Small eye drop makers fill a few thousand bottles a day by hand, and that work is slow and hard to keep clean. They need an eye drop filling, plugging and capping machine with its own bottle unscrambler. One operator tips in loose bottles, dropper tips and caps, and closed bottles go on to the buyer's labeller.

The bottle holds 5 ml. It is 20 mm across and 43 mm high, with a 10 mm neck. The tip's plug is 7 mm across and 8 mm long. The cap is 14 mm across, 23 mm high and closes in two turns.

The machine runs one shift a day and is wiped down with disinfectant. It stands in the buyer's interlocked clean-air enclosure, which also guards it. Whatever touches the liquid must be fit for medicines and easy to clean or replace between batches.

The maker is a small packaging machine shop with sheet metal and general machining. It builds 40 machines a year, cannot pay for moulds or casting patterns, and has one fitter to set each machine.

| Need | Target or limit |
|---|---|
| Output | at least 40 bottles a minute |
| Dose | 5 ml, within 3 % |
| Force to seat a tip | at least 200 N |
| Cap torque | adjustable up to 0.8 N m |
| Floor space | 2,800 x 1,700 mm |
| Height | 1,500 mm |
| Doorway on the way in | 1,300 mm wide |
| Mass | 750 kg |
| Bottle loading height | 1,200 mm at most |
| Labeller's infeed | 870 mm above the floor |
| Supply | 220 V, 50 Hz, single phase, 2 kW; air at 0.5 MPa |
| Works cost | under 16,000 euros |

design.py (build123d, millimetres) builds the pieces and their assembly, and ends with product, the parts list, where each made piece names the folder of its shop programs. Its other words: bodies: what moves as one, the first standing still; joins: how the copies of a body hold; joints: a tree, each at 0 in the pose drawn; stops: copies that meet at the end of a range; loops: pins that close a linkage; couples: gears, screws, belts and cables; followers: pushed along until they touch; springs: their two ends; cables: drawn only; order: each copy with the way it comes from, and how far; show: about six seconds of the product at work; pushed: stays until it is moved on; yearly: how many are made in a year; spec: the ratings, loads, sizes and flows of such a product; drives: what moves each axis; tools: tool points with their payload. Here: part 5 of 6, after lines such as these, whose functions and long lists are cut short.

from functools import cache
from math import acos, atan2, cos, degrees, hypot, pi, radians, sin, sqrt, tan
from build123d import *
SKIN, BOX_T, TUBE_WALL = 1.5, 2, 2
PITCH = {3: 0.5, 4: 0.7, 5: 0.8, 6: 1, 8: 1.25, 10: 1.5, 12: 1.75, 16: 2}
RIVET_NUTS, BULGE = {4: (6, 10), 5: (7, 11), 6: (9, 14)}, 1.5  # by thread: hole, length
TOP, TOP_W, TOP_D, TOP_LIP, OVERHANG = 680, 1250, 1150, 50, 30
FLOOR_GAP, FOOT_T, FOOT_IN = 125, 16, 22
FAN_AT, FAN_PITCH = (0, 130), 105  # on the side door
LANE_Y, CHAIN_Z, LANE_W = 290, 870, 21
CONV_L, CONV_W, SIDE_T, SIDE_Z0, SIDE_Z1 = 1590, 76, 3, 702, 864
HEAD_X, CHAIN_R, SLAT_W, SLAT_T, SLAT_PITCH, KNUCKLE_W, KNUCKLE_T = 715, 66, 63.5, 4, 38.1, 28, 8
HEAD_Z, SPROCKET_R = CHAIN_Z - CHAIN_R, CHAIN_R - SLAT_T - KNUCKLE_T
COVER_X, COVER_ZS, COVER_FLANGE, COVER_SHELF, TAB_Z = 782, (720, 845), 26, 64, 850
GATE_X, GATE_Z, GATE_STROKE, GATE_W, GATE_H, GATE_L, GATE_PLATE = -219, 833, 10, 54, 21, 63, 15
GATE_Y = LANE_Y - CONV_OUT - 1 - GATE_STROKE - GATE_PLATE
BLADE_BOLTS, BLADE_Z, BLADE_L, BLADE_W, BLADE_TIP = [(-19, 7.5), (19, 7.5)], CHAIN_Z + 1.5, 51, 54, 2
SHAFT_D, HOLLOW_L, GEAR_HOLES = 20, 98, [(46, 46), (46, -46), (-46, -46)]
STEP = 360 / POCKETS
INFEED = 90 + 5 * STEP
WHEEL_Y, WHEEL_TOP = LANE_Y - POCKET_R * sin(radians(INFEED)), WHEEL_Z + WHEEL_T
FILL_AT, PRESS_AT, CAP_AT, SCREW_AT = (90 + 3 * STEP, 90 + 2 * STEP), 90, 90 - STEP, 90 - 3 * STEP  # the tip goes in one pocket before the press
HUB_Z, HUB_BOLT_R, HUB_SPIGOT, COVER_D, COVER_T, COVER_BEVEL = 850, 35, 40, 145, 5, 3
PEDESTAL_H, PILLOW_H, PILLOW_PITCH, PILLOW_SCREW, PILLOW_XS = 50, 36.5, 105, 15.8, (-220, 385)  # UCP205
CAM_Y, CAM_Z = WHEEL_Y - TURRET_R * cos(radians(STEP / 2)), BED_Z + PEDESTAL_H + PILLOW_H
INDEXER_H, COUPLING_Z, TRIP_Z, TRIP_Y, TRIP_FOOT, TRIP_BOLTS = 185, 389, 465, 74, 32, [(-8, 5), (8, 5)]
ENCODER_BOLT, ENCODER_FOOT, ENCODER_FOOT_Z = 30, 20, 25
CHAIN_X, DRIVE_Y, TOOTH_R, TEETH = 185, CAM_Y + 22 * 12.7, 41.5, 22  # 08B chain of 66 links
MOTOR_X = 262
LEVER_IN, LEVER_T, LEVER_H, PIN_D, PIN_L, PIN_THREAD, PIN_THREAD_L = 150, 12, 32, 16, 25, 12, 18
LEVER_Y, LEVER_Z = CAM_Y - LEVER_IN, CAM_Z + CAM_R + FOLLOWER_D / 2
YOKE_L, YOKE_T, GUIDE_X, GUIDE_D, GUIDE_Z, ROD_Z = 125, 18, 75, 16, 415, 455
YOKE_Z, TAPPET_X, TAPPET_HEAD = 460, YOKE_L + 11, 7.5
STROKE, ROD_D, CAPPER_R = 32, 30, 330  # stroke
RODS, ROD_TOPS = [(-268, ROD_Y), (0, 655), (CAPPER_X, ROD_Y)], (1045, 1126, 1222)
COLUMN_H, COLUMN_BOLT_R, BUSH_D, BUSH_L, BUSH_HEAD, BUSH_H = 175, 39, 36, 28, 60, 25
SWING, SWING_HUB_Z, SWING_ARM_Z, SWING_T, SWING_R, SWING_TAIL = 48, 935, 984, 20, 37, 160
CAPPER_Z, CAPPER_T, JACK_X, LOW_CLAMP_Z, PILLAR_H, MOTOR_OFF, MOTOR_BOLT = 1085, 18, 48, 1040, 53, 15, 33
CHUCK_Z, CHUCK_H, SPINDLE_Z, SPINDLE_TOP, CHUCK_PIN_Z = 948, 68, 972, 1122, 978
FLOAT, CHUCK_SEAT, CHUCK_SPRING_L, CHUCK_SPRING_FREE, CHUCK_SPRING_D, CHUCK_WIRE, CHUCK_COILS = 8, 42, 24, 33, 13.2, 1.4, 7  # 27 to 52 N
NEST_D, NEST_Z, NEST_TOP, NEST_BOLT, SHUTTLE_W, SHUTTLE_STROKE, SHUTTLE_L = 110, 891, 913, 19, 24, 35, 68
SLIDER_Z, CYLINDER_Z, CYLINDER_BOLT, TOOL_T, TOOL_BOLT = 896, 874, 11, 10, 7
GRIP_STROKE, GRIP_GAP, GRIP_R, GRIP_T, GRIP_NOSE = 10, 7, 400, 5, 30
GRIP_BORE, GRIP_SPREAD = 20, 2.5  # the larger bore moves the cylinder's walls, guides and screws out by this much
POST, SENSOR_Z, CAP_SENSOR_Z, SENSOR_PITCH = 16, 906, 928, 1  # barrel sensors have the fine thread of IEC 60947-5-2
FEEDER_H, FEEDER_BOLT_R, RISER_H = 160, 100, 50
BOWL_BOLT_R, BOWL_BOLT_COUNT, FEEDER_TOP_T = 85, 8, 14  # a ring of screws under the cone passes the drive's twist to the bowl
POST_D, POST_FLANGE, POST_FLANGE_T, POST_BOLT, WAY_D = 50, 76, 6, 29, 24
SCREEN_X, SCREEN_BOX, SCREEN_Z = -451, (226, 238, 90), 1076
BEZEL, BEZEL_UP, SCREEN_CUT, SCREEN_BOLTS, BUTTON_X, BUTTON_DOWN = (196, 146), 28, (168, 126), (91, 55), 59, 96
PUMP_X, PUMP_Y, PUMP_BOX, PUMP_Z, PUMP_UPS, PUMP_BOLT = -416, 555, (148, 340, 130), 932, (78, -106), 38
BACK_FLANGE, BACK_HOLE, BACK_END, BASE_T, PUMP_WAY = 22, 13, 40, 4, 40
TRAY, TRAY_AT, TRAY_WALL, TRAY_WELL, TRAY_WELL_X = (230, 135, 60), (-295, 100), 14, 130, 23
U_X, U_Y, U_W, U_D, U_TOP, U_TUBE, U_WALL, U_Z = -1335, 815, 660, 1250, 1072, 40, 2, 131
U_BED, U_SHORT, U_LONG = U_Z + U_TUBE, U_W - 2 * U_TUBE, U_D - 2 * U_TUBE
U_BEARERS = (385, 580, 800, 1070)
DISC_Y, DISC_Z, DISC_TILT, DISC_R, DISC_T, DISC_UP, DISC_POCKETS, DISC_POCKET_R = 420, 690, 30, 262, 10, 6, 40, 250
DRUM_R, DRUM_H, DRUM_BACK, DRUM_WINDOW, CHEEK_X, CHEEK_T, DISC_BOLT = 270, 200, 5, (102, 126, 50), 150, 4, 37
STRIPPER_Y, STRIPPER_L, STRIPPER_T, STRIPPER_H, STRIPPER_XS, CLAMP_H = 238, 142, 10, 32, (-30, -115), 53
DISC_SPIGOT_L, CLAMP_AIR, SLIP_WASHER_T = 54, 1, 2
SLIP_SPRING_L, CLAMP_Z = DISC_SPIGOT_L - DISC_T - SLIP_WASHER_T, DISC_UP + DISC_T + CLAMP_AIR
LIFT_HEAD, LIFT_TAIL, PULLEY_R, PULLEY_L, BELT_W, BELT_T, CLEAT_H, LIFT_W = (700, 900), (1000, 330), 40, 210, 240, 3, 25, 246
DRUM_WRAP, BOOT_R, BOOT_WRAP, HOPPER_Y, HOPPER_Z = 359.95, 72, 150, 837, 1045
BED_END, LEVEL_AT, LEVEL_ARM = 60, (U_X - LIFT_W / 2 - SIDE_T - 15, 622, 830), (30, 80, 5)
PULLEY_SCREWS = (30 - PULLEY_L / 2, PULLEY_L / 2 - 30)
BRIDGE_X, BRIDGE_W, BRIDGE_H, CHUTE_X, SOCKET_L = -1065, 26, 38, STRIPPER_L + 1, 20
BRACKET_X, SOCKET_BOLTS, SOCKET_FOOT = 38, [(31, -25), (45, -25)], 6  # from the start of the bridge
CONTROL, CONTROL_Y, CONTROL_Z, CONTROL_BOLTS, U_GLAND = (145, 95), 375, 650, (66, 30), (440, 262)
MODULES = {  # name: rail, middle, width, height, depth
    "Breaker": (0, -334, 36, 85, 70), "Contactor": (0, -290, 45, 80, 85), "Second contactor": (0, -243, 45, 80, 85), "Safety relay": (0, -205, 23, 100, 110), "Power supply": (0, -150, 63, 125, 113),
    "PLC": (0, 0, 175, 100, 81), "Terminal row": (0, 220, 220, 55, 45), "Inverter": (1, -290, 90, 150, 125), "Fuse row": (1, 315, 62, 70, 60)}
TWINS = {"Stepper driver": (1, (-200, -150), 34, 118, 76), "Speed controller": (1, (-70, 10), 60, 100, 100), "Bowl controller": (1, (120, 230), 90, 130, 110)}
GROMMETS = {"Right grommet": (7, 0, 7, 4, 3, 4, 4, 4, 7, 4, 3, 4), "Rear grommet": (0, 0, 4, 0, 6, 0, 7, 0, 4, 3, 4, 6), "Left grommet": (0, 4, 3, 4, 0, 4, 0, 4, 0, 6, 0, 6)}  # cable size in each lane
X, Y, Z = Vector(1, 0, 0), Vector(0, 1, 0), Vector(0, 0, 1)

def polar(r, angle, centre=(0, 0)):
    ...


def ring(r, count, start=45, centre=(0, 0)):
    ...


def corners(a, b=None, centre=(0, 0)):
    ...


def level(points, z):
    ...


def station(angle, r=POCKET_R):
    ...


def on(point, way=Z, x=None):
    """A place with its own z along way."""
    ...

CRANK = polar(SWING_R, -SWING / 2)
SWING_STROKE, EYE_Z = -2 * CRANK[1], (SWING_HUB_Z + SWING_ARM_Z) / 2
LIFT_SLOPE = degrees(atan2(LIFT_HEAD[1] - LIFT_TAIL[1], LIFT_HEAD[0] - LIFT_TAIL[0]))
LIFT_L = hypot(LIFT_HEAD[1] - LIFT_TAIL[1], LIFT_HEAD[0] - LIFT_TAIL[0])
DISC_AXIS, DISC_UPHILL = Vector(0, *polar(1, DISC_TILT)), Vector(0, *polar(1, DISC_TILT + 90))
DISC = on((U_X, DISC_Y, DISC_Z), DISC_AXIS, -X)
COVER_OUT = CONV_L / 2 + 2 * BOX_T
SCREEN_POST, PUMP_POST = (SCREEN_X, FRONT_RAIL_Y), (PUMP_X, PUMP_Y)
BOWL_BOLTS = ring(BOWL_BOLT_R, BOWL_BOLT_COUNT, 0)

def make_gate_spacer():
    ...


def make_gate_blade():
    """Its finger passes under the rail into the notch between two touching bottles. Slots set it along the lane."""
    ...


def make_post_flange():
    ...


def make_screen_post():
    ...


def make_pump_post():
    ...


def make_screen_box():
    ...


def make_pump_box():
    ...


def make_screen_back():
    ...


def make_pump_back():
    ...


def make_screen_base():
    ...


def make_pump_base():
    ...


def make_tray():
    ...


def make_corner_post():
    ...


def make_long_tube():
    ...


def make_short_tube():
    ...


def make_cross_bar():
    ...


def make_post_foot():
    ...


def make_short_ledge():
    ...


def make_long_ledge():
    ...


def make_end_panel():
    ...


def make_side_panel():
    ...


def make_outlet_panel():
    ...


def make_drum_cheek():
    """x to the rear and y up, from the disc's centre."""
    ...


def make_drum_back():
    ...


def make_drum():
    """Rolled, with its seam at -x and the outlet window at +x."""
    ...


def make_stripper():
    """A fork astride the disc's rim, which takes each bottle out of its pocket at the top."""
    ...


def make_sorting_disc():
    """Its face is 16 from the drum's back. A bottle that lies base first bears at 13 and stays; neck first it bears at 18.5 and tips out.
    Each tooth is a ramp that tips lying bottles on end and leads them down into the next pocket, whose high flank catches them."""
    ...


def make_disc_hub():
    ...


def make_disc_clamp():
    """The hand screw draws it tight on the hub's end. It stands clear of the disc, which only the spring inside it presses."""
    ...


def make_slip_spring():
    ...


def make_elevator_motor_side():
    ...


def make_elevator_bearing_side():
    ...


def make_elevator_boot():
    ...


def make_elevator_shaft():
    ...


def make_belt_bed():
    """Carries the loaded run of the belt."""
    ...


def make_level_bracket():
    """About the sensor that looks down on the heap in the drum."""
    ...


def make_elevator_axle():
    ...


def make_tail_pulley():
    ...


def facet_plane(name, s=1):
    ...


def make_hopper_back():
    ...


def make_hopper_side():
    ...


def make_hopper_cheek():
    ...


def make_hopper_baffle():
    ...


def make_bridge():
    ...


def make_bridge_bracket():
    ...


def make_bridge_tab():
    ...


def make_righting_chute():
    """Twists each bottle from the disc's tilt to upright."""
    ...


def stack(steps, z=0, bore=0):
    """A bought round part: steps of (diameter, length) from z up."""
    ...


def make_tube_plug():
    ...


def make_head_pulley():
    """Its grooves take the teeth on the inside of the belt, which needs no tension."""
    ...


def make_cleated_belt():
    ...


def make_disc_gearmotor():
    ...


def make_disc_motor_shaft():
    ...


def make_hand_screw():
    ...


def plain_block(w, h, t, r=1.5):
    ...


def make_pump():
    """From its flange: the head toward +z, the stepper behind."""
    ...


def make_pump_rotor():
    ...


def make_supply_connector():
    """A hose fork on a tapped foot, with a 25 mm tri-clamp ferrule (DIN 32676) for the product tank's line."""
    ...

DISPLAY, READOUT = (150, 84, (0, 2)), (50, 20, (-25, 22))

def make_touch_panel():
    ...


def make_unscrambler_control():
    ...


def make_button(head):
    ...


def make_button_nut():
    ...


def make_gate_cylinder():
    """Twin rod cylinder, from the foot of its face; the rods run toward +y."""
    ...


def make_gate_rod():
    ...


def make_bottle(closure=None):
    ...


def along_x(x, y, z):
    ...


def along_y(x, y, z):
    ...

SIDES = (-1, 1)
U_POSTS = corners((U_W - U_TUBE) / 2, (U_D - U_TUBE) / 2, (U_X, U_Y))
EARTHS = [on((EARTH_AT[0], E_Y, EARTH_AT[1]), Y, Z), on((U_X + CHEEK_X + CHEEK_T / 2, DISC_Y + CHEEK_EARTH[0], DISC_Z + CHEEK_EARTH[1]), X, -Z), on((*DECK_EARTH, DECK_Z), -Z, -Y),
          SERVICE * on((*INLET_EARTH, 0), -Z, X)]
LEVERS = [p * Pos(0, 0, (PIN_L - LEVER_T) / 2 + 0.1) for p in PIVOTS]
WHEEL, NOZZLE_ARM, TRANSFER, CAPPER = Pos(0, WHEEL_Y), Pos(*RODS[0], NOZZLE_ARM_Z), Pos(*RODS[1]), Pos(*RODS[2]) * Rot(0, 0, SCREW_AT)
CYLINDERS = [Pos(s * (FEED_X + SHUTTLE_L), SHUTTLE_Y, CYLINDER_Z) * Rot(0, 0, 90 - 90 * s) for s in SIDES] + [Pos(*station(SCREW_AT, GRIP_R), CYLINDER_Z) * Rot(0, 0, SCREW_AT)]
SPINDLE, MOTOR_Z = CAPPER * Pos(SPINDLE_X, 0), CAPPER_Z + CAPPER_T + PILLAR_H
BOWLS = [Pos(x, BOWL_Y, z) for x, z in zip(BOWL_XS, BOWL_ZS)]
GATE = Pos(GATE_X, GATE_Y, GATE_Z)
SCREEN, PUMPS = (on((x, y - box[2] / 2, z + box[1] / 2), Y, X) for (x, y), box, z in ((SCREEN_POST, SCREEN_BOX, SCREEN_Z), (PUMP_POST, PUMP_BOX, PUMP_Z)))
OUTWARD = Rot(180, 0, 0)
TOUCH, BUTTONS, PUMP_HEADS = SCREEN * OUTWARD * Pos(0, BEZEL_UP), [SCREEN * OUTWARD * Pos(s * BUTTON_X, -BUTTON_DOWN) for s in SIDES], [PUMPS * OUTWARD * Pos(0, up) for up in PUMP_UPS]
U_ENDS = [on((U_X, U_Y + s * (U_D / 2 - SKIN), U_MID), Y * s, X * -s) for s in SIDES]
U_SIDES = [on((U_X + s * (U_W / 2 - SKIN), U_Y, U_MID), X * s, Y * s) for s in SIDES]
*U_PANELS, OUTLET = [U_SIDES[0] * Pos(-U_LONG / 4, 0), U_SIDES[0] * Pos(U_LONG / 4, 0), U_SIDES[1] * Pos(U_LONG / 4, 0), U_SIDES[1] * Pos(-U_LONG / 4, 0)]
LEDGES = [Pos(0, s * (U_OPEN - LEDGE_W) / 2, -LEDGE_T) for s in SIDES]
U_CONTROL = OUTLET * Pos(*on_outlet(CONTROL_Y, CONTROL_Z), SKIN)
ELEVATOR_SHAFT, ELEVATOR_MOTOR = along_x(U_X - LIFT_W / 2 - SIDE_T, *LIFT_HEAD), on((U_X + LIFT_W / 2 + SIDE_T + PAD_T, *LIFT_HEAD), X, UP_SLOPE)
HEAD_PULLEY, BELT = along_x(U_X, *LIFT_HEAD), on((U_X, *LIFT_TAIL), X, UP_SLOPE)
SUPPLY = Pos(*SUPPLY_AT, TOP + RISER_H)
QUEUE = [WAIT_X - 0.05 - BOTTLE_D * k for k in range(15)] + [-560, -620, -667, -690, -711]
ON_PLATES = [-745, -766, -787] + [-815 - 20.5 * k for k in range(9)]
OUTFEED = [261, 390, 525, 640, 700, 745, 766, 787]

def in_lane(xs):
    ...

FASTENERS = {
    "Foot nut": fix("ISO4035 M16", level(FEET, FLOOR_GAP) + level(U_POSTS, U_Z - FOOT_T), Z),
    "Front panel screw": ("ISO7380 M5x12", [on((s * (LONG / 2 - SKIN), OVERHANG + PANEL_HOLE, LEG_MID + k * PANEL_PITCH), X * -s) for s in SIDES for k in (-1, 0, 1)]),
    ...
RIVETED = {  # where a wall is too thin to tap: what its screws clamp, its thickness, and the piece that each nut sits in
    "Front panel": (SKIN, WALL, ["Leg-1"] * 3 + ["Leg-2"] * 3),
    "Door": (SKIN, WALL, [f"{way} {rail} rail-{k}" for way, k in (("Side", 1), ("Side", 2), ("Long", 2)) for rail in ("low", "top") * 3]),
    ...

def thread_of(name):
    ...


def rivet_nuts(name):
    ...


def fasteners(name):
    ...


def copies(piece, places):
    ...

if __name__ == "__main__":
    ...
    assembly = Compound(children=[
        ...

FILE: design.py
        GATE * make_gate_cylinder(),  # Gate cylinder-1
        GATE * make_gate_rod(),  # Gate piston rod-1
        GATE * Pos(0, 0, GATE_H - 0.5) * make_gate_spacer(),  # Gate spacer-1
        Pos(GATE_X, GATE_Y, BLADE_Z) * make_gate_blade(),  # Gate blade-1

        *copies(make_post_flange(), [Pos(*p, TOP) for p in (SCREEN_POST, PUMP_POST)]),  # Post flange
        Pos(*SCREEN_POST, TOP + POST_FLANGE_T) * make_screen_post(),  # Screen post-1
        Pos(*PUMP_POST, TOP + POST_FLANGE_T) * make_pump_post(),  # Pump post-1
        SCREEN * make_screen_box(),  # Screen box-1
        Pos(*SCREEN_POST, SCREEN_Z + BOX_T) * make_screen_base(),  # Screen base-1
        SCREEN * Pos(0, 0, SCREEN_BOX[2]) * OUTWARD * make_screen_back(),  # Screen back-1
        TOUCH * make_touch_panel(),  # Touch panel-1
        TOUCH * Pos(*DISPLAY[2], 6) * plain_block(*DISPLAY[:2], 0.8, 1),  # Touch panel display-1
        BUTTONS[0] * make_button([(32, 5), (26, 5)]),  # Start button-1
        BUTTONS[1] * make_button([(29, 7), (18, 8), (34, 9), (26, 3)]),  # Emergency stop button-1
        *copies(make_button_nut(), [p * Pos(0, 0, -BOX_T) * OUTWARD for p in BUTTONS]),  # Button nut
        PUMPS * make_pump_box(),  # Pump box-1
        Pos(*PUMP_POST, PUMP_Z + BOX_T) * make_pump_base(),  # Pump base-1
        PUMPS * Pos(0, 0, PUMP_BOX[2]) * OUTWARD * make_pump_back(),  # Pump back-1
        *copies(make_pump(), PUMP_HEADS),  # Pump
        *copies(make_pump_rotor(), PUMP_HEADS),  # Pump rotor
        SUPPLY * make_supply_connector(),  # Supply connector-1
        Pos(*TRAY_AT, TOP) * make_tray(),  # Tray-1

        *copies(make_corner_post(), [Pos(*p, (U_Z + U_TOP) / 2) for p in U_POSTS]),  # Corner post
        *copies(make_post_foot(), [Pos(*p, U_Z - FOOT_T) for p in U_POSTS]),  # Post foot
        *copies(make_tube_plug(), [Pos(*p, U_TOP) for p in U_POSTS]),  # Tube plug
        *copies(make_long_tube(), [along_y(x, U_Y, z) for z in (U_Z + U_TUBE / 2, U_TOP - U_TUBE / 2) for x, _ in U_POSTS[:2]]),  # Long tube
        *copies(make_short_tube(), [along_x(U_X, y, z) for z in (U_Z + U_TUBE / 2, U_TOP - U_TUBE / 2) for _, y in U_POSTS[1:3]] + [along_x(U_X, y, U_Z + U_TUBE / 2) for y in U_BEARERS]),  # Short tube
        along_x(U_X, HOPPER_Y - SKIN - U_TUBE / 2, U_TOP - 1.5 * U_TUBE) * make_cross_bar(),  # Cross bar-1
        *copies(make_short_ledge(), [face * p for p in LEDGES for face in U_ENDS]),  # Short ledge
        *copies(make_long_ledge(), [face * p for p in LEDGES for face in U_SIDES]),  # Long ledge
        *copies(make_end_panel(), U_ENDS),  # End panel
        *copies(make_side_panel(), U_PANELS),  # Side panel
        OUTLET * make_outlet_panel(),  # Outlet panel-1
        U_CONTROL * make_unscrambler_control(),  # Unscrambler control-1
        U_CONTROL * Pos(*READOUT[2], 6) * plain_block(*READOUT[:2], 0.8, 1),  # Unscrambler readout-1
        *copies(make_drum_cheek(), [along_x(U_X + s * CHEEK_X - CHEEK_T / 2, DISC_Y, DISC_Z) for s in SIDES]),  # Drum cheek
        DISC * make_drum_back(),  # Drum back-1
        DISC * Rot(0, 0, sum(DRUM_WINDOW[:2]) / 2) * make_drum(),  # Drum-1
        DISC * Pos(0, 0, -DRUM_BACK) * make_disc_gearmotor(),  # Disc gearmotor-1
        DISC * Pos(0, 0, -DRUM_BACK) * make_disc_motor_shaft(),  # Disc motor shaft-1
        DISC * Pos(0, 0, 1) * make_disc_hub(),  # Disc hub-1
        DISC * Pos(0, 0, DISC_UP) * make_sorting_disc(),  # Sorting disc-1
        DISC * on((0, STRIPPER_Y, 0), -Y, X) * make_stripper(),  # Stripper-1
        DISC * Pos(0, 0, DISC_UP + DISC_T) * stack([(50, SLIP_WASHER_T)], bore=HUB_SPIGOT + 0.1),  # Slip washer-1
        DISC * Pos(0, 0, DISC_UP + DISC_T + SLIP_WASHER_T) * make_slip_spring(),  # Slip spring-1
        DISC * Pos(0, 0, CLAMP_Z) * make_disc_clamp(),  # Disc clamp-1
        DISC * Pos(0, 0, CLAMP_Z + CLAMP_H) * make_hand_screw(),  # Hand screw-1
        ELEVATOR_SHAFT * make_elevator_bearing_side(),  # Elevator bearing side-1
        along_x(U_X + LIFT_W / 2, *LIFT_HEAD) * make_elevator_motor_side(),  # Elevator motor side-1
        along_x(U_X - LIFT_W / 2, *LIFT_TAIL) * Rot(0, 0, LIFT_SLOPE - 167) * make_elevator_boot(),  # Elevator boot-1
        ELEVATOR_SHAFT * make_elevator_shaft(),  # Elevator shaft-1
        HEAD_PULLEY * make_head_pulley(),  # Head pulley-1
        along_x(U_X - LIFT_W / 2, *LIFT_TAIL) * make_elevator_axle(),  # Elevator axle-1
        along_x(U_X - LIFT_W / 2 + 1, *LIFT_TAIL) * make_tail_pulley(),  # Tail pulley-1
        BELT * make_cleated_belt(),  # Cleated belt-1
        BELT * on((LIFT_L / 2, 0.5 - PULLEY_R, 0), Y, X) * make_belt_bed(),  # Belt bed-1
        Pos(LEVEL_AT) * make_level_bracket(),  # Level bracket-1
        Pos(LEVEL_AT) * stack([(12, 50)], -20),  # Level sensor-1
        Location(facet_plane("back")) * make_hopper_back(),  # Hopper back-1
        *copies(make_hopper_side(), [Location(facet_plane("side", s)) for s in SIDES]),  # Hopper side
        *copies(make_hopper_cheek(), [Location(facet_plane("cheek", s)) for s in SIDES]),  # Hopper cheek
        *copies(make_hopper_baffle(), [Location(facet_plane("baffle", s)) for s in SIDES]),  # Hopper baffle
        Pos(BRIDGE_X + BRACKET_X, U_Y - U_LONG / 2, CHAIN_Z - BOX_T) * make_bridge_bracket(),  # Bridge bracket-1
        Pos(BRIDGE_X, LANE_Y, CHAIN_Z) * make_bridge(),  # Bridge-1
        along_x(-COVER_OUT - SIDE_T, LANE_Y, TAB_Z) * make_bridge_tab(),  # Bridge tab-1
        Pos(BRIDGE_X, LANE_Y, CHAIN_Z) * make_righting_chute(),  # Righting chute-1

        *copies(make_bottle(), [Pos(*station(INFEED - k * STEP), CHAIN_Z) for k in range(5)] + in_lane(QUEUE + ON_PLATES)),  # Open bottle
        *copies(make_bottle("tip"), [Pos(*station(a), CHAIN_Z) for a in (PRESS_AT, CAP_AT)]),  # Tipped bottle
        *copies(make_bottle("cap"), [Pos(*station(CAP_AT - k * STEP), CHAIN_Z) for k in (1, 2, 3)] + in_lane(OUTFEED)),  # Capped bottle

        *fasteners("Foot nut"),  # Foot nut
        *fasteners("Front panel screw"),  # Front panel screw
        *fasteners("Door screw"),  # Door screw
        *fasteners("Fan screw"),  # Fan screw
        *fasteners("Regulator screw"),  # Regulator screw
        *fasteners("Gland nut"),  # Gland nut
        *fasteners("Deck screw"),  # Deck screw
        *fasteners("Worktop screw"),  # Worktop screw
        *fasteners("Drive plate screw"),  # Drive plate screw
        *fasteners("Electrical plate screw"),  # Electrical plate screw
        *fasteners("DIN rail screw"),  # DIN rail screw
        *fasteners("Drip roof screw"),  # Drip roof screw
        *fasteners("Roof stay screw"),  # Roof stay screw
        *fasteners("Valve screw"),  # Valve screw
        *fasteners("Drive unit screw"),  # Drive unit screw
        *fasteners("Pillow block screw"),  # Pillow block screw
        *fasteners("Pivot stand screw"),  # Pivot stand screw
        *fasteners("Encoder screw"),  # Encoder screw
        *fasteners("Encoder plate screw"),  # Encoder plate screw
        *fasteners("Trip bracket screw"),  # Trip bracket screw
        *fasteners("Trip switch nut"),  # Trip switch nut
        *fasteners("Cam set screw"),  # Cam set screw
        *fasteners("Roller nut"),  # Roller nut
        *fasteners("Tappet"),  # Tappet
        *fasteners("Tappet nut"),  # Tappet nut
        *fasteners("Sprocket set screw"),  # Sprocket set screw
        *fasteners("Pillow block set screw"),  # Pillow block set screw
        *fasteners("Hollow shaft set screw"),  # Hollow shaft set screw
        *fasteners("Yoke screw"),  # Yoke screw
        *fasteners("Guide pin screw"),  # Guide pin screw
        *fasteners("Column screw"),  # Column screw
        *fasteners("Bush screw"),  # Bush screw
        *fasteners("Wheel column screw"),  # Wheel column screw
        *fasteners("Hub set screw"),  # Hub set screw
        *fasteners("Wheel dowel"),  # Wheel dowel
        *fasteners("Grip guide screw"),  # Grip guide screw
        *fasteners("Wheel screw"),  # Wheel screw
        *fasteners("Post screw"),  # Post screw
        *fasteners("Stand dowel"),  # Stand dowel
        *fasteners("Supply screw"),  # Supply screw
        *fasteners("Stand screw"),  # Stand screw
        *fasteners("Tip feeder screw"),  # Tip feeder screw
        *fasteners("Cap feeder screw"),  # Cap feeder screw
        *fasteners("Sensor nut"),  # Sensor nut
        *fasteners("Earth stud"),  # Earth stud
        *fasteners("Deck earth stud"),  # Deck earth stud
        *fasteners("Earth nut"),  # Earth nut
        *fasteners("Bowl screw"),  # Bowl screw
        *fasteners("Bowl floor screw, thread lock"),  # Bowl floor screw, thread lock
        *fasteners("Chute screw"),  # Chute screw
        *fasteners("Nest screw"),  # Nest screw
        *fasteners("Cylinder screw"),  # Cylinder screw
        *fasteners("Grip cylinder screw"),  # Grip cylinder screw
        *fasteners("Tip shuttle screw"),  # Tip shuttle screw
        *fasteners("Cap shuttle screw"),  # Cap shuttle screw
        *fasteners("Grip screw"),  # Grip screw
        *fasteners("Arm clamp screw"),  # Arm clamp screw
        *fasteners("Nozzle set screw"),  # Nozzle set screw
        *fasteners("Tip head set screw"),  # Tip head set screw
        *fasteners("Cap head set screw"),  # Cap head set screw
        *fasteners("Press pin set screw"),  # Press pin set screw
        *fasteners("Stud screw"),  # Stud screw
        *fasteners("Jack stud"),  # Jack stud
        *fasteners("Jack nut"),  # Jack nut
        *fasteners("Pillar screw"),  # Pillar screw
        *fasteners("Capper motor screw"),  # Capper motor screw
        *fasteners("Chuck pin"),  # Chuck pin
        *fasteners("Top tie screw"),  # Top tie screw
        *fasteners("Low tie screw"),  # Low tie screw
        *fasteners("Stand side screw"),  # Stand side screw
        *fasteners("Tail screw"),  # Tail screw
        *fasteners("End cover screw"),  # End cover screw
        *fasteners("Dead plate screw"),  # Dead plate screw
        *fasteners("Dead plate nut"),  # Dead plate nut
        *fasteners("Bracket screw"),  # Bracket screw
        *fasteners("Rail screw"),  # Rail screw
        *fasteners("Rail nut"),  # Rail nut
        *fasteners("Gate bracket screw"),  # Gate bracket screw
        *fasteners("Gate screw"),  # Gate screw
        *fasteners("Gate nut"),  # Gate nut
        *fasteners("Gearmotor screw"),  # Gearmotor screw
        *fasteners("Flange screw"),  # Flange screw
        *fasteners("Screen screw"),  # Screen screw
        *fasteners("Pump screw"),  # Pump screw
        *fasteners("Back screw"),  # Back screw
        *fasteners("End panel screw"),  # End panel screw
        *fasteners("Side panel screw"),  # Side panel screw
        *fasteners("Control screw"),  # Control screw
        *fasteners("Disc motor screw"),  # Disc motor screw
        *fasteners("Disc hub set screw"),  # Disc hub set screw
        *fasteners("Pulley set screw"),  # Pulley set screw
        *fasteners("Level sensor nut"),  # Level sensor nut
        *fasteners("Take-up screw"),  # Take-up screw
        *fasteners("Stripper screw"),  # Stripper screw
        *fasteners("Righting chute screw"),  # Righting chute screw
        *fasteners("Bridge screw"),  # Bridge screw

        *rivet_nuts("Front panel"),  # Front panel rivet nut
        *rivet_nuts("Door"),  # Door rivet nut
        *rivet_nuts("Deck"),  # Deck rivet nut
        *rivet_nuts("Drive plate"),  # Drive plate rivet nut
        *rivet_nuts("Electrical plate"),  # Electrical plate rivet nut
        *rivet_nuts("DIN rail"),  # DIN rail rivet nut
        *rivet_nuts("Drip roof"),  # Drip roof rivet nut
        *rivet_nuts("Roof stay"),  # Roof stay rivet nut
        *rivet_nuts("End cover"),  # End cover rivet nut
        *rivet_nuts("Bracket"),  # Bracket rivet nut
        *rivet_nuts("Gate bracket"),  # Gate bracket rivet nut
        *rivet_nuts("Bridge"),  # Bridge rivet nut
        *rivet_nuts("Pump"),  # Pump rivet nut
        *rivet_nuts("Back"),  # Back rivet nut
    ])


# The product
def made(material, finish, names):
    return {name: {"folder": name.lower().replace(" ", "_"), "material": material, "finish": finish} for name in names.split(", ")}


def bought(name, finish, grams=None, threads=(), **more):
    return {"bought": name, "finish": finish, **({"grams": grams} if grams else {}), **({"threads": list(threads)} if threads else {}), **more}


def thread(male, d, points, way, length, pitch=None):
    return [{"male": male, "d": d, "pitch": pitch or PITCH[d], "from": list(p), "to": list(Vector(p) + way * length)} for p in points]


def n(name, *numbers):
    """Copies by number; all of a fastener if none is given."""
    return [f"{name}-{k}" for k in numbers or range(1, len(FASTENERS[name][1]) + 1)]


def upto(name, count):
    return n(name, *range(1, count + 1))


def one(names):
    return [name if name[-1].isdigit() else name + "-1" for name in names.split(", ")]


def joined(how, names, others):
    """Each copy to the other at its place in the list, or to the only one."""
    names, others = (one(v) if isinstance(v, str) else v for v in (names, others))
    return [[a, b, how] for a, b in zip(names, others * len(names))]


def put(names, way=Z, travel=60, **more):
    return [{"put": one(names) if isinstance(names, str) else names, "from": [round(v, 6) for v in way], "travel": travel, **more}]


def first(name):
    return [{"put": one(name)}]


def group(name, steps, way=Z, travel=60, **more):
    return [{"group": name, "steps": steps}, *put(["@" + name], way, travel, **more)]


def screw(name, *numbers):
    """Steps that drive these fasteners, one for each direction."""
    size, places = FASTENERS[name]
    ways = {}
    for k in numbers or range(1, len(places) + 1):
        ways.setdefault(tuple(round(v, 6) + 0 for v in Plane(places[k - 1]).z_dir), []).append(f"{name}-{k}")
    return [step for way, names in ways.items() for step in put(names, way, 42 if "ISO403" in size else float(size.split("x")[-1]) + 2)]


def rivet(name, *numbers):
    """Steps that set the rivet nuts of these screws."""
    return [{**step, "put": [copy.replace("screw", "rivet nut") for copy in step["put"]], "travel": 15} for step in screw(name + " screw", *numbers)]


def earth(k, stud, travel=15):
    way = way_of(EARTHS[k - 1])
    return screw(*stud) + put(n("Earth lock washer", k), way, travel) + put(n("Earth lug", k), way, travel) + screw("Earth nut", k)


def singly(name, travel, *numbers):
    """Fasteners in a tight place, one a step."""
    return [{**step, "travel": travel} for k in numbers or range(1, len(FASTENERS[name][1]) + 1) for step in screw(name, k)]


def led(name, *moves):
    """Along several straight moves, from its place outward."""
    return [{"put": one(name), "path": [[round(v, 3) for v in move] for move in moves]}]


def way_of(place, way=Z):
    return (place * Pos(way)).position - place.position


def point(place, *at):
    return [round(v, 4) for v in (place * Pos(*at or (0, 0, 0))).position]


def joint(name, kind, parent, body, at, axis, travel=None):
    return {"name": name, "type": kind, "on": parent, "moves": body, "at": list(at), "axis": list(axis), **({"range": travel} if travel else {})}


def drive(name, by, rated, peak, speed, **more):
    return {"joint": name, "by": one(by), "rated": rated, "peak": peak, "speed": speed, **more}


def cable(d, finish, *corners, bend=3.5):
    """Straight runs between corners, bent at a radius of bend diameters. A corner lies on the frame unless a body is named first."""
    bodies, at = [p[0] if isinstance(list(p)[0], str) else "frame" for p in corners], [Vector(*list(p)[-3:]) for p in corners]
    legs = [b - a for a, b in zip(at, at[1:])]
    room = [leg.length * (0.95 if k in (0, len(legs) - 1) else 0.49) for k, leg in enumerate(legs)]
    through = [(bodies[0], at[0], legs[0])]
    for k, (a, b) in enumerate(zip(legs, legs[1:]), 1):
        back = min(max(bend * d * tan(radians(a.get_angle(b)) / 2), d), room[k - 1], room[k])
        through += [(bodies[k], at[k] - a.normalized() * back, a), (bodies[k], at[k] + b.normalized() * back, b)]
    through.append((bodies[-1], at[-1], legs[-1]))
    return {"d": d, "finish": finish, "through": [[body, [round(v, 1) for v in p], [round(v, 3) for v in way.normalized()]] for body, p, way in through]}


STEEL, WHITE, BLACK, GREY = "brushed stainless steel", "white plastic", "black plastic", "#c4c6cc paint"
INDEXER, MAIN_MOTOR = "barrel cam indexer, 15 stops, 120 degree move, with cycle switch", "worm geared brake motor 230 V 750 W 1400 rpm 30:1, spring-applied brake 8 N m"
WORM_MOTOR, DISC_MOTOR = "hollow shaft worm geared motor 230 V 90 W 1300 rpm 80:1", "geared motor 230 V 90 W 1350 rpm 180:1"
CAPPER_MOTOR, PUMP = "geared two-pole induction motor 230 V 60 W 2800 rpm 7.5:1, 80 frame", "peristaltic pump, six rollers, on a NEMA 23 closed loop stepper motor with encoder 24 V 3 A 1.9 N m"
FEEDER, FOOT, PILLOW = "electromagnetic bowl feeder drive 230 V 150 W, one of each hand: clockwise for tips, anticlockwise for caps", "levelling foot M16, 90 pad", "pillow block bearing UCP205"
THROTTLES = "a one-way exhaust throttle in each port"
SHUTTLE_AIR, GRIP_AIR = (f"guided air cylinder, bore {bore}, stroke {stroke}, with reed switches and {THROTTLES}" for bore, stroke in ((16, SHUTTLE_STROKE), (GRIP_BORE, GRIP_STROKE)))
SWING_AIR = f"round air cylinder, bore 16, stroke 32, with 12 mm adjustable air cushions at both ends, stop collar, reed switches and {THROTTLES}"
GATE_AIR = f"twin rod air cylinder, bore 16, stroke {GATE_STROKE}, with {THROTTLES}"
TOUCH_PANEL, U_CONTROLLER = "7 inch touch panel 24 V 8 W", "two channel motor speed controller 230 V 2 A with display, a fuse and a 24 V run input for each channel"
CAM_ENCODER = "hollow shaft absolute encoder 24 V, 360 steps, clamp hub 25"
ORIGIN, LIFTS = [(0, 0, 0)], ("nozzle", "transfer", "capper")
LIFT_RODS, LEVER_NAMES, CAM_NAMES = one("Nozzle rod, Transfer rod, Capper rod"), one("Short lever, Long lever, Short lever-2"), one("Lift cam, Transfer cam, Lift cam-2")
IN_WHEEL = upto("Open bottle", 5) + upto("Tipped bottle", 2) + upto("Capped bottle", 3)
ON_CHAIN = n("Open bottle", *range(6, 6 + len(QUEUE))) + n("Capped bottle", 4, 5, 6, 7, 8)
ON_COVERS, ON_BRIDGE = n("Open bottle", 26, 27, 28) + n("Capped bottle", 9, 10, 11), n("Open bottle", *range(29, 38))
DIN_UNITS = [(f"{name}-1", rail) for name, (rail, *_) in MODULES.items()] + [(f"{name}-{k}", rail) for name, (rail, *_) in TWINS.items() for k in (1, 2)]
LIFT_SPRINGS = one("Lift spring, Press spring, Lift spring-2")
TIP_TOOLING, CAP_TOOLING = "Tip selector, Tip gauge, Selector stay", "Return pan floor, Return pan wall, Outer track floor, Outer track wall, Cap keeper, Cross over"

PIECES = {
    **made("stainless steel 304", STEEL,
           "Leg, Foot plate, Long top rail, Side top rail, Long low rail, Side low rail, Bearer, Floor sheet, Worktop, Cable collar, Front panel, Rear door, Side door, Service panel, "
           "Lift column, Guide pin, Wheel column, Wheel shaft, Wheel hub, Hub cover, Guide standoff, Slide plate, Guide spacer, Sensor post, Cap sensor post, Cylinder stud, Cylinder stand, Grip stand, "
           "Motor pillar, Spindle housing, Chuck, Grip yoke, Grip guide, Hold down, Anvil post, Trip bracket, Encoder plate, Feeder riser, Tip bowl floor, Cap bowl floor, Tip bowl wall, Cap bowl wall, "
           f"Bowl cone, Cone spacer, Tip track, Cap track, {TIP_TOOLING}, Discharge stay, Discharge rail, {CAP_TOOLING}, Chute post, Tip chute cover, Tip chute hoop, "
           "Tip chute floor, Cap chute floor, Cap chute cover, Tip chute cheek, Cap chute cheek, Tip chute rail, Cap chute rail, "
           "Front side, Rear side, Bearing boss, Motor pad, Head shaft, Tail axle, Low tie, Top tie, End cover, Rail bracket, Gate bracket, "
           "Post flange, Screen post, Pump post, Screen box, Screen base, Screen back, Pump box, Pump base, Pump back, Corner post, Post foot, Long tube, Short tube, Cross bar, Short ledge, Long ledge, "
           "End panel, Side panel, Outlet panel, Drum cheek, Drum back, Drum, Stripper, Disc hub, Disc clamp, Elevator bearing side, Elevator motor side, Elevator boot, Elevator shaft, Elevator axle, "
           "Belt bed, Level bracket, "
           "Hopper back, Hopper side, Hopper cheek, Hopper baffle, Bridge bracket, Bridge, Bridge tab"),
    **made("stainless steel 316", "stainless steel", "Nozzle body, Needle, Tip head, Cap head, Press pin"),
    **made("mild steel S235", "#70757c paint", "Deck, Drive plate"),
    **made("mild steel S235", "zinc steel", "Pedestal, Pivot stand, Short lever, Long lever"),
    **made("galvanised steel DX51D", "zinc steel", "Electrical plate, Drip roof"),
    **made("stainless steel 420", STEEL, "Spindle"),
    **made("rubber NBR", "#d9a441 rubber", "Grip pad"),
    **made("steel C45", "steel", "Camshaft"),
    **made("alloy steel 42CrMo4", "blackened steel", "Lift cam, Transfer cam"),
    **made("hardened shaft steel", "chrome", "Nozzle rod, Transfer rod, Capper rod"),
    **made("spring steel", "blackened steel", "Lift spring, Press spring"),
    **made("stainless spring steel 301", "stainless steel", "Chuck spring, Dead plate"),
    **made("aluminium 6061-T6", "aluminium", "Yoke, Nozzle arm, Swing collar, Swing arm, Press bracket, Jack clamp, Capper plate, Conveyor stand"),
    **made("aluminium 6061-T6", "black anodised aluminium", "Nest stand, Gate spacer"),
    **made("aluminium 6063-T6", "aluminium", "Front rail, Rear rail"),
    **made("HDPE", "#3fae84 plastic", "Front rail strip, Rear rail strip"),
    **made("acetal (POM)", WHITE, "Star wheel, Outer guide, Nest, Tip shuttle, Cap shuttle, Tail wheel, Wear strip, Tray, Sorting disc, Tail pulley, Gate blade, Chuck liner"),
    **made("acetal (POM)", "#33362f plastic", "Rod bush, Swing hub"),
    **made("PA12", WHITE, "Righting chute"),
    **made("stainless spring steel 301", "stainless steel", "Slip spring"),
    **made("stainless steel 304", STEEL, "Roof stay"),
    **{name: {"bought": size, "finish": "stainless steel", "material": "stainless steel 304"} for name, (size, _) in FASTENERS.items()},
    "Chuck pin": bought("hardened dowel pin ISO 8734 C1, 4 x 24", "stainless steel", 2.3, material="stainless steel 420"),
    **{f"{name} rivet nut": bought(f"blind rivet nut M{d}, small countersunk head", "stainless steel", round(d * d / 12, 1),
                                   thread(False, d, [(0, 0, -wall - BULGE)], -Z, RIVET_NUTS[d][1] - wall - BULGE), material="stainless steel 304", set=True)
       for name, (_, wall, _) in RIVETED.items() for d in [thread_of(name + " screw")]},
    "Foot pad": bought(FOOT, "#35301f plastic", 180),
    "Foot stem": bought(FOOT, "stainless steel", 230, thread(True, 16, [(0, 0, 163)], -Z, 120)),
    "Tube plug": bought("ribbed plug for 40 x 40 x 2 tube", WHITE, 10, material="HDPE"),
    "Fan": bought("axial fan 120 x 25, 24 V 3 W", BLACK, 160, thread(False, 4, level(corners(FAN_PITCH / 2), 0), Z, 25)),
    "Isolator": bought("rotary isolator switch, two poles, 230 V 20 A, 22.5 hole", "#c0281e plastic", 120, thread(True, 22, ORIGIN, -Z, 14, 1.5)),
    **{name: bought("panel nut M22x1.5", BLACK, 4, thread(False, 22, ORIGIN, Z, 7, 1.5)) for name in ("Isolator nut", "Button nut")},
    "Start button": bought("lit push button 24 V, 22.5 hole", "#3fe0a0 plastic", 45, thread(True, 22, ORIGIN, -Z, 14, 1.5)),
    "Emergency stop button": bought("latching emergency stop button, two contacts, 22.5 hole", "#c0303a plastic", 60, thread(True, 22, ORIGIN, -Z, 14, 1.5)),
    "Filter regulator": bought("air filter regulator G1/4 with gauge and 24 V dump valve, 0.5 MPa", GREY, 450, thread(False, 4, [(s * 14, 0, 0) for s in SIDES], Z, 10)),
    "Gland": bought("GLAND M16", "stainless steel"),
    "Door socket": bought("panel socket M12, 4 poles, 24 V, on an M16x1.5 thread", "stainless steel", 25, thread(True, 16, ORIGIN, -Z, 16, 1.5)),
    **{name: bought("multiple cable grommet 40 x 6, EPDM", "black rubber", 8, material="rubber") for name in GROMMETS},
    "Screen grommet": bought(f"rubber grommet for a {WAY_D} hole, EPDM", "black rubber", 2, material="rubber"),
    "Pump grommet": bought(f"rubber grommet for a {PUMP_WAY} hole, EPDM", "black rubber", 6, material="rubber"),
    "Inline plug": bought("inline cable plug and socket, 7 poles, 230 V 10 A", "#22242e plastic", 90),
    "Mains plug": bought("earthed mains plug 250 V 16 A", BLACK, 60),
    "Supply connector": bought("hose fork with tri-clamp ferrule 25", "stainless steel", 230, thread(False, 8, ORIGIN, Z, 20), material="stainless steel 316"),
    "Hose clip": bought("ear clip for 6.4 hose, with the hose end that it grips", "stainless steel", 1),
    "Air jet": bought("clip-on air jet with throttle, for 4 mm hose", "stainless steel", 25),
    "DIN rail": bought("DIN rail 35 x 7.5", "zinc steel", 240),
    "Earth lock washer": bought("serrated lock washer DIN 6798 A 6.4", "stainless steel", 0.4),
    "Earth lug": bought("ring lug M6 for 2.5 mm2", "copper", 2, material="copper"),
    "Bowl lock washer": bought("wedge lock washer M10", "stainless steel", 5),
    "Take-up lock washer": bought("wedge lock washer M8", "stainless steel", 2),
    "Breaker": bought("two pole residual current circuit breaker with overload trip 230 V 10 A 30 mA, type F", WHITE, 230),
    **{name: bought("contactor 12 A with mirror contact, coil 24 V", "#4a4f57 plastic", 350) for name in ("Contactor", "Second contactor")},
    "Fuse row": bought("row of 10 fuse terminals 250 V with 5 x 20 fuses, 1 to 5 A", "#9a9da2 plastic", 170),
    "Safety relay": bought("safety relay 24 V, two channels", "#e5c01c plastic", 190),
    "Power supply": bought("DIN rail power supply 230 V to 24 V 10 A 240 W", "aluminium", 1000),
    "PLC": bought("PLC 24 V, 36 inputs, 24 transistor outputs, serial ports for inverter, panel and encoder", "#4a4f57 plastic", 450),
    "Terminal row": bought("row of 36 terminal blocks with earth terminals", "#9a9da2 plastic", 350),
    "Inverter": bought("inverter 230 V 0.75 kW with safe torque off", "#30343a plastic", 1200),
    "Stepper driver": bought("closed loop stepper driver 24 V 4.2 A", BLACK, 280),
    "Speed controller": bought("induction motor speed controller 230 V 1 A", "#9a9da2 plastic", 300),
    "Bowl controller": bought("vibratory feeder controller 230 V 2 A", "#9a9da2 plastic", 700),
    "Valve manifold": bought("manifold of eight 5/2 solenoid valves 24 V 1 W", "aluminium", 1250),
    "Vacuum ejector": bought("vacuum ejector with vacuum switch", BLACK, 70),
    "Sensor": bought("photoelectric sensor M8x1, 24 V", "stainless steel", 15, thread(True, 8, [(0, 0, -18)], Z, 42, SENSOR_PITCH)),
    "Trip switch": bought("inductive proximity switch M8x1, 24 V", "stainless steel", 15, thread(True, 8, [(0, 0, -18)], Z, 42, SENSOR_PITCH)),
    "Level sensor": bought("photoelectric sensor M12x1, 24 V, 300 mm with background suppression", "stainless steel", 25, thread(True, 12, [(0, 0, -20)], Z, 50, SENSOR_PITCH)),
    "Camshaft encoder": bought(CAM_ENCODER, "#30343a paint", 380, thread(False, 4, [(s * ENCODER_BOLT, 0, 0) for s in SIDES], Z, 10)),
    "Camshaft encoder hub": bought(CAM_ENCODER, "stainless steel", 120),
    "Main gearmotor": bought(MAIN_MOTOR, "#3c5f8a paint", 18500),
    "Main output shaft": bought(MAIN_MOTOR, "steel", 800),
    "Drive sprocket": bought("sprocket 08B, 22 teeth, keyed", "blackened steel", 550, thread(False, 6, [(0, 25, 14)], -Y, 9)),
    "Overload clutch": bought("torque limiter 100 N m with 08B sprocket of 22 teeth, keyed", "blackened steel", 1300, thread(False, 6, [(0, 34, 14)], -Y, 18)),
    "Roller chain": bought("roller chain 08B, 66 links", "blackened steel", 580),
    "Key": bought("parallel key DIN 6885 A 8 x 7 x 28", "steel", 11),
    "Small key": bought("parallel key DIN 6885 A 6 x 6 x 25", "stainless steel", 7),
    "Indexer housing": bought(INDEXER, "#4d6b5a paint", 19000, thread(False, 5, [(x, TRIP_Y + y, INDEXER_H) for x, y in TRIP_BOLTS], -Z, 12)),
    "Indexer cam": bought(INDEXER, "steel", 4200),
    "Indexer turret": bought(INDEXER, "steel", 3800),
    "Pillow block": bought(PILLOW, "#3c5f8a paint", 680),
    "Pillow block inner ring": bought(PILLOW, "steel", 130, thread(False, 6, [(0, 19, PILLOW_SCREW)], -Y, 6.5)),

    "Lever bush": bought(f"sintered bronze bush {PIN_D} x {PIN_D + 4} x {PIN_L}", "bronze", 19, material="sintered bronze"),
    "Yoke bush": bought("sintered bronze bush 16 x 20 x 18", "bronze", 14, material="sintered bronze"),
    "Pivot screw": bought(f"shoulder screw ISO 7379 {PIN_D} x {PIN_L}, M{PIN_THREAD}", "blackened steel", 92, thread(True, PIN_THREAD, ORIGIN, -Z, PIN_THREAD_L)),
    **{name: bought("needle bearing track roller KR26, M10x1 stud", "steel", 60, thread(True, 10, [(0, 0, -23)], Z, 12, 1)) for name in ("Track roller", "Tappet roller")},
    **{f"{name} bearing {side} ring": {"bought": "BEARING " + number} for name, number in (("Wheel", "6005"), ("Head", "6203"), ("Spindle", "6900")) for side in ("inner", "outer")},
    "Shim ring": bought("shim ring 25 x 31 x 1", "stainless steel", 2),
    "Shaft collar": bought("clamp collar 25 x 45 x 15", "stainless steel", 120),
    "Safety coupling": bought("ball detent safety coupling 60 N m, one position a turn, double disc pack for 1 mm offset, clamp hubs 25", "steel", 1600),
    "Thumb screw": bought("knurled thumb screw M6 x 40, head 18", "stainless steel", 22, thread(True, 6, ORIGIN, -Z, 40)),
    "Swing cylinder": bought(SWING_AIR, "stainless steel", 70),
    "Swing piston rod": bought(SWING_AIR, "stainless steel", 40),
    "Gate cylinder": bought(GATE_AIR, "#d8d8d4 paint", 190),
    "Gate piston rod": bought(GATE_AIR, "aluminium", 80, thread(False, 4, level(BLADE_BOLTS, GATE_H - 0.5), -Z, 12)),
    "Shuttle cylinder": bought(SHUTTLE_AIR, "aluminium", 190),
    "Shuttle piston rod": bought(SHUTTLE_AIR, "aluminium", 70, thread(False, 4, [(-TOOL_T / 2, s * TOOL_BOLT, SLIDER_Z - CYLINDER_Z) for s in SIDES], -Z, 12)),
    "Grip cylinder": bought(GRIP_AIR, "aluminium", 175),
    "Grip piston rod": bought(GRIP_AIR, "aluminium", 65, thread(False, 4, [(-TOOL_T / 2, s * TOOL_BOLT, SLIDER_Z - CYLINDER_Z) for s in SIDES], -Z, 12)),
    "Chuck insert": bought("urethane capping insert 20 x 16", "#d9a441 rubber", 3, material="rubber"),
    "Elbow fitting": bought("push-in elbow M6 for 6 mm hose", "stainless steel", 9, thread(True, 6, ORIGIN, -Z, 6)),
    "Capper motor": bought(CAPPER_MOTOR, "#4c525e paint", 2400),
    "Capper motor shaft": bought(CAPPER_MOTOR, "steel", 40),
    "Magnetic clutch": bought("magnetic slip clutch 0.1 to 1.4 N m, clamp hubs for 10", "stainless steel", 240),
    "Feeder base": bought(FEEDER, GREY, 19000, thread(False, 8, level(ring(FEEDER_BOLT_R, 3, -90), 0), Z, 20)),
    "Feeder top": bought(FEEDER, "aluminium", 2600, thread(False, 10, ORIGIN, -Z, 25) + thread(False, 6, level(BOWL_BOLTS, 0), -Z, FEEDER_TOP_T)),
    "Head sprocket": bought("split clamp sprocket for slat chain, 19 teeth, keyed", BLACK, 300),
    "Slat chain": bought("slat top chain 63.5 wide, 38.1 pitch", "#7a4a42 plastic", 2400),
    "Worm gearmotor": bought(WORM_MOTOR, GREY, 4800),
    "Hollow output shaft": bought(WORM_MOTOR, "steel", 400, thread(False, 6, [(0, -17.5, HOLLOW_L - 7)], Y, 7.5)),
    "Cleated belt": bought("cleated polyurethane belt 240 wide with drive teeth, spliced in place", "#b09a8c rubber", 2000, material="rubber"),
    "Head pulley": bought("toothed acetal drive pulley 80 x 210 for a belt with drive teeth, keyed", WHITE, 1350, thread(False, 8, [(0, PULLEY_R, z) for z in PULLEY_SCREWS], -Y, PULLEY_R - SHAFT_D / 2)),
    "Disc gearmotor": bought(DISC_MOTOR, "#4c525e paint", 4600, thread(False, 6, level(corners(DISC_BOLT), 0), -Z, 16)),
    "Disc motor shaft": bought(DISC_MOTOR, "steel", 110),
    "Slip washer": bought("shim ring DIN 988 40 x 50 x 2", "stainless steel", 11),
    "Hand screw": bought("tommy screw M10 x 30 with a bearing collar", "stainless steel", 130, thread(True, 10, ORIGIN, -Z, 30)),
    "Touch panel": bought(TOUCH_PANEL, "#6a7377 plastic", 650, thread(False, 4, level(corners(*SCREEN_BOLTS), 0), Z, 6)),
    "Touch panel display": bought(TOUCH_PANEL, "#eaf6fb plastic", 50),
    "Unscrambler control": bought(U_CONTROLLER, "#1e2426 plastic", 450, thread(False, 4, level(corners(*CONTROL_BOLTS), 0), Z, 6)),
    "Unscrambler readout": bought(U_CONTROLLER, "#86b04a plastic", 5),
    "Pump": bought(PUMP, "#3a3f48 plastic", 1500),
    "Pump rotor": bought(PUMP, "stainless steel", 150),
    **{name: bought("5 ml dropper bottle", WHITE, grams, material="LDPE", prop=True) for name, grams in (("Open bottle", 3), ("Tipped bottle", 8), ("Capped bottle", 10))},
}

PIECES["Yoke"]["threads"] = thread(False, 12, [(TAPPET_X, 0, 0)], Z, YOKE_T)

ROLLER_NUTS = [(2 * k + 1, 2 * k + 7, 2 * k + 2, 2 * k + 8) for k in range(3)]  # on each lever: two nuts, and the two that lock them
LIFT_PARTS = [
    one("Nozzle arm, Arm clamp screw-1") + upto("Nozzle body", 2) + upto("Needle", 2) + upto("Hose clip", 2) + n("Nozzle set screw"),
    one("Swing collar, Cylinder stud, Stud screw, Press bracket, Press pin, Press pin set screw") + n("Arm clamp screw", 2, 3),
    one("Capper plate, Capper motor, Spindle housing, Jack stud") + upto("Jack clamp", 2) + n("Arm clamp screw", 4, 5) + n("Jack nut") + upto("Motor pillar", 4)
    + n("Pillar screw") + n("Capper motor screw") + upto("Spindle bearing outer ring", 2)]
BODIES = {
    "frame": [],
    "main output": one("Main output shaft, Drive sprocket, Key-6, Sprocket set screw"),
    "camshaft": one("Camshaft, Overload clutch, Indexer cam, Camshaft encoder hub, Sprocket set screw-2") + n("Pillow block set screw") + CAM_NAMES + upto("Key", 5) + n("Cam set screw") + upto("Pillow block inner ring", 2),
    "star wheel": one("Indexer turret, Safety coupling, Wheel shaft, Shaft collar, Key-7, Wheel hub, Hub set screw, Wheel dowel, Star wheel, Hub cover")
    + upto("Shim ring", 2) + upto("Wheel bearing inner ring", 2) + n("Wheel screw") + IN_WHEEL,
    **{f"{name} lever": [LEVER_NAMES[k], *(f"{part}-{k + 1}" for part in ("Lever bush", "Track roller", "Tappet roller")), *n("Roller nut", *ROLLER_NUTS[k])] for k, name in enumerate(LIFTS)},
    **{f"{name} slide": [LIFT_RODS[k], *(f"{part}-{k + 1}" for part in ("Yoke", "Yoke bush", "Yoke screw", "Tappet", "Tappet nut")), *LIFT_PARTS[k]] for k, name in enumerate(LIFTS)},
    "swing arm": one("Swing hub, Swing arm, Cylinder stud-2, Stud screw-2, Tip head, Cap head, Tip head set screw, Cap head set screw") + upto("Elbow fitting", 2),
    "swing cylinder": one("Swing cylinder"),
    "swing piston": one("Swing piston rod"),
    "tip shuttle": one("Shuttle piston rod, Tip shuttle") + n("Tip shuttle screw"),
    "cap shuttle": one("Shuttle piston rod-2, Cap shuttle") + n("Cap shuttle screw"),
    "bottle grip": one("Grip piston rod, Grip yoke, Grip pad") + n("Grip screw"),
    "bottle gate": one("Gate piston rod, Gate spacer, Gate blade") + n("Gate screw", 3, 4),
    "spindle": one("Capper motor shaft, Magnetic clutch, Spindle") + upto("Spindle bearing inner ring", 2),
    "chuck": one("Chuck, Chuck insert, Chuck liner, Chuck pin"),
    "tip bowl": one("Feeder top, Tip bowl floor, Tip bowl wall, Bowl cone, Cone spacer, Bowl screw, Bowl lock washer, Tip track, Air jet, " + TIP_TOOLING) + upto("Discharge stay", 2) + upto("Discharge rail", 2)
    + n("Bowl floor screw, thread lock")[:BOWL_BOLT_COUNT],
    "cap bowl": one("Feeder top-2, Cap bowl floor, Cap bowl wall, Bowl cone-2, Cone spacer-2, Bowl screw-2, Bowl lock washer-2, Cap track, " + CAP_TOOLING) + n("Bowl floor screw, thread lock")[BOWL_BOLT_COUNT:],
    "upper pump rotor": one("Pump rotor"),
    "lower pump rotor": one("Pump rotor-2"),
    "head shaft": one("Head shaft, Head sprocket, Hollow output shaft, Head bearing inner ring, Small key, Small key-2, Hollow shaft set screw"),
    "tail wheel": one("Tail wheel"),
    "sorting disc": one("Disc motor shaft, Disc hub, Disc hub set screw, Sorting disc, Slip washer, Slip spring, Disc clamp, Hand screw"),
    "elevator head": one("Elevator shaft, Head pulley, Hollow output shaft-2, Head bearing inner ring-2, Small key-3, Small key-4, Hollow shaft set screw-2") + n("Pulley set screw"),
    "elevator tail": one("Tail pulley"),
}

JOINS = [  # all welds are TIG
    *joined("weld", upto("Foot plate", 4), upto("Leg", 4)),
    *(j for rail in ("top", "low") for j in joined("weld", n(f"Long {rail} rail", 1, 1, 2, 2) + n(f"Side {rail} rail", 1, 2, 2, 1), upto("Leg", 4))),
    *joined("weld", n("Bearer", 1, 1, 2, 2), upto("Long low rail", 2)),
    *joined("weld", upto("Long low rail", 2) + upto("Side low rail", 2), "Floor sheet"),
    *joined("weld", upto("Cable collar", 3), "Worktop"),
    *joined("press", ", ".join(GROMMETS), upto("Cable collar", 3)),
    *joined("press", "Screen grommet, Pump grommet", "Long top rail, Deck"),
    *(j for name, (*_, walls) in RIVETED.items() for j in joined("stake", upto(f"{name} rivet nut", len(walls)), walls)),
    *([name, f"DIN rail-{rail + 1}", "snap"] for name, rail in DIN_UNITS),
    *joined("press", upto("Lever bush", 3) + upto("Yoke bush", 3), LEVER_NAMES + upto("Yoke", 3)),
    *joined("press", upto("Rod bush", 6), upto("Lift column", 3)),
    *joined("clamp", upto("Yoke", 3), LIFT_RODS),
    *joined("clamp", "Nozzle arm, Swing collar, Press bracket, Jack clamp, Jack clamp-2", "Nozzle rod, Transfer rod, Transfer rod, Capper rod, Capper rod"),
    *joined("press", upto("Wheel bearing outer ring", 2), "Wheel column"),
    *joined("press", upto("Wheel bearing inner ring", 2), "Wheel shaft"),
    *joined("clamp", "Shaft collar, Safety coupling, Safety coupling, Camshaft encoder hub", "Wheel shaft, Wheel shaft, Indexer turret, Camshaft"),
    *joined("clamp", "Hose clip, Hose clip-2, Air jet", "Needle, Needle-2, Tip bowl wall"),
    *joined("press", n("Stand dowel"), "Deck"),
    *joined("weld", upto("Needle", 2), upto("Nozzle body", 2)),
    *joined("press", "Swing hub, Cylinder stud, Cylinder stud-2, Chuck liner, Chuck pin, Wheel dowel", "Swing arm, Swing collar, Swing arm, Chuck, Chuck, Wheel hub"),
    *joined("glue", upto("Spindle bearing outer ring", 2) + one("Capper plate"), "Spindle housing"),  # retaining compound
    *joined("press", upto("Spindle bearing inner ring", 2), "Spindle"),
    *joined("clamp", "Magnetic clutch, Magnetic clutch", "Spindle, Capper motor shaft"),
    *joined("glue", "Grip pad, Chuck insert, Touch panel display", "Grip yoke, Chuck, Touch panel"),
    *joined("weld", "Tip bowl floor, Cap bowl floor, Tip track, Cap track", "Tip bowl wall, Cap bowl wall"),
    *joined("weld", one(TIP_TOOLING) + upto("Discharge stay", 2), "Tip bowl wall"),
    *joined("weld", "Tip selector, Tip gauge", "Selector stay"),
    *joined("weld", n("Discharge rail", 1, 1, 2, 2), upto("Discharge stay", 2)),
    *joined("weld", CAP_TOOLING, "Cap bowl wall, Return pan floor, Cap bowl wall, Outer track floor, Cap bowl wall, Cap bowl wall"),
    *joined("weld", "Tip chute cheek, Tip chute rail", "Tip chute floor"),
    *joined("weld", n("Tip chute hoop", 1, 1, 1, 2, 2, 2), "Tip chute cheek, Tip chute rail, Tip chute cover"),
    *joined("weld", "Cap chute cheek, Cap chute rail, Cap chute cheek, Cap chute rail", "Cap chute floor, Cap chute floor, Cap chute cover, Cap chute cover"),
    *joined("weld", upto("Motor pad", 2), "Rear side, Elevator motor side"),
    *joined("weld", upto("Bearing boss", 2), "Front side, Elevator bearing side"),
    *joined("press", upto("Head bearing outer ring", 2) + upto("Head bearing inner ring", 2), "Bearing boss, Bearing boss-2, Head shaft, Elevator shaft"),
    *joined("clamp", "Head sprocket", "Head shaft"),
    *joined("press", upto("Front rail strip", 2) + upto("Rear rail strip", 2), upto("Front rail", 2) + upto("Rear rail", 2)),
    *joined("weld", "Post flange, Post flange-2, Screen box, Pump box", "Screen post, Pump post"),
    *joined("weld", "Screen base, Pump base", "Screen box, Pump box"),
    *joined("rests", "Tray", "Worktop"),
    *joined("weld", upto("Post foot", 4), upto("Corner post", 4)),
    *joined("press", upto("Tube plug", 4), upto("Corner post", 4)),
    *joined("weld", n("Long tube", 1, 2, 2, 1, 3, 4, 4, 3) + n("Short tube", 1, 1, 2, 2, 3, 3, 4, 4), upto("Corner post", 4)),
    *joined("weld", n("Short tube", 5, 5, 6, 6, 7, 7, 8, 8), upto("Long tube", 2)),
    *joined("weld", n("Long tube", 3, 4), "Cross bar"),
    *joined("weld", upto("Short ledge", 4) + upto("Long ledge", 4), upto("Short tube", 4) + upto("Long tube", 4)),
    *joined("weld", n("Drum cheek", 1, 1, 1, 2, 2, 2), "Short tube-5, Short tube-6, Drum back"),
    *joined("weld", "Drum", "Drum back"),
    *joined("weld", ["Elevator bearing side-1"] * 4 + ["Elevator motor side-1"] * 4, "Short tube-7, Short tube-8, Cross bar, Elevator boot"),
    *joined("weld", "Belt bed, Belt bed, Level bracket", "Elevator motor side, Elevator bearing side, Elevator bearing side"),
    *joined("weld", "Hopper back, Hopper side, Hopper side-2, Hopper side, Hopper side-2", "Short tube-4, Long tube-3, Long tube-4, Hopper back, Hopper back"),
    *joined("weld", n("Hopper cheek", 1, 2, 1, 2), "Hopper side, Hopper side-2, Elevator bearing side, Elevator motor side"),
    *joined("weld", n("Hopper baffle", 1, 2, 1, 2), "Cross bar, Cross bar, Hopper cheek, Hopper cheek-2"),
    *joined("weld", "Bridge bracket, Bridge, Bridge tab", "Corner post-2, Bridge bracket, Bridge"),
    *joined("rests", ON_CHAIN, "Slat chain"),
    *joined("rests", ON_COVERS, n("Dead plate", 1, 1, 1, 2, 2, 2)),
    *joined("rests", ON_BRIDGE, "Bridge"),
]

RADIAL = Vector(polar(1, SCREW_AT))
JOINTS = [
    joint("main drive", "hinge", "frame", "main output", (MOTOR_X, DRIVE_Y, CAM_Z), X),
    joint("camshaft", "hinge", "frame", "camshaft", (0, CAM_Y, CAM_Z), X),
    joint("index", "hinge", "frame", "star wheel", (0, WHEEL_Y, HUB_Z), -Z),
    *(joint(f"{name} lever", "hinge", "frame", f"{name} lever", point(LEVERS[k], 0, 0, LEVER_T / 2), X, [-degrees(STROKE / (RODS[k][1] - LEVER_Y)), 0]) for k, name in enumerate(LIFTS)),
    *(joint(f"{name} lift", "slide", "frame", f"{name} slide", (x, y, TOP + COLUMN_H / 2), Z, [-STROKE, 0]) for (x, y), name in zip(RODS, LIFTS)),
    joint("swing", "hinge", "transfer slide", "swing arm", (*RODS[1], SWING_ARM_Z), Z, [0, SWING]),
    joint("swing cylinder", "hinge", "transfer slide", "swing cylinder", point(TRANSFER, CRANK[0], SWING_TAIL, EYE_Z), Z, [0, 2]),
    joint("swing stroke", "slide", "swing cylinder", "swing piston", point(TRANSFER, CRANK[0], SWING_TAIL - 80, EYE_Z), Y, [0, SWING_STROKE]),
    *(joint(f"{name} shuttle", "slide", "frame", f"{name} shuttle", point(CYLINDERS[k], 15, 0, 12), -X, [0, SHUTTLE_STROKE]) for k, name in enumerate(("tip", "cap"))),
    joint("bottle grip", "slide", "frame", "bottle grip", point(CYLINDERS[2], 15, 0, 12), -RADIAL, [0, GRIP_STROKE]),
    joint("spindle", "hinge", "capper slide", "spindle", point(SPINDLE, 0, 0, CAPPER_Z), -Z),
    joint("chuck float", "slide", "spindle", "chuck", point(SPINDLE, 0, 0, CHUCK_PIN_Z), Z, [0, FLOAT]),
    joint("bottle gate", "slide", "frame", "bottle gate", point(GATE, 12, -20, GATE_H / 2), Y, [0, GATE_STROKE]),
    *(joint(f"{name} bowl", "hinge", "frame", f"{name} bowl", point(p, 0, 0, -30), Z, [-0.2, 0.2]) for p, name in zip(BOWLS, ("tip", "cap"))),
    *(joint(f"{name} pump", "hinge", "frame", f"{name} pump rotor", point(p), -Y) for p, name in zip(PUMP_HEADS, ("upper", "lower"))),
    joint("conveyor", "hinge", "frame", "head shaft", (HEAD_X, LANE_Y, HEAD_Z), Y),
    joint("conveyor tail", "hinge", "frame", "tail wheel", (-HEAD_X, LANE_Y, HEAD_Z), Y),
    joint("sorting disc", "hinge", "frame", "sorting disc", point(DISC), DISC_AXIS),
    joint("elevator", "hinge", "frame", "elevator head", (U_X, *LIFT_HEAD), X),
    joint("elevator tail", "hinge", "frame", "elevator tail", (U_X, *LIFT_TAIL), X),
]
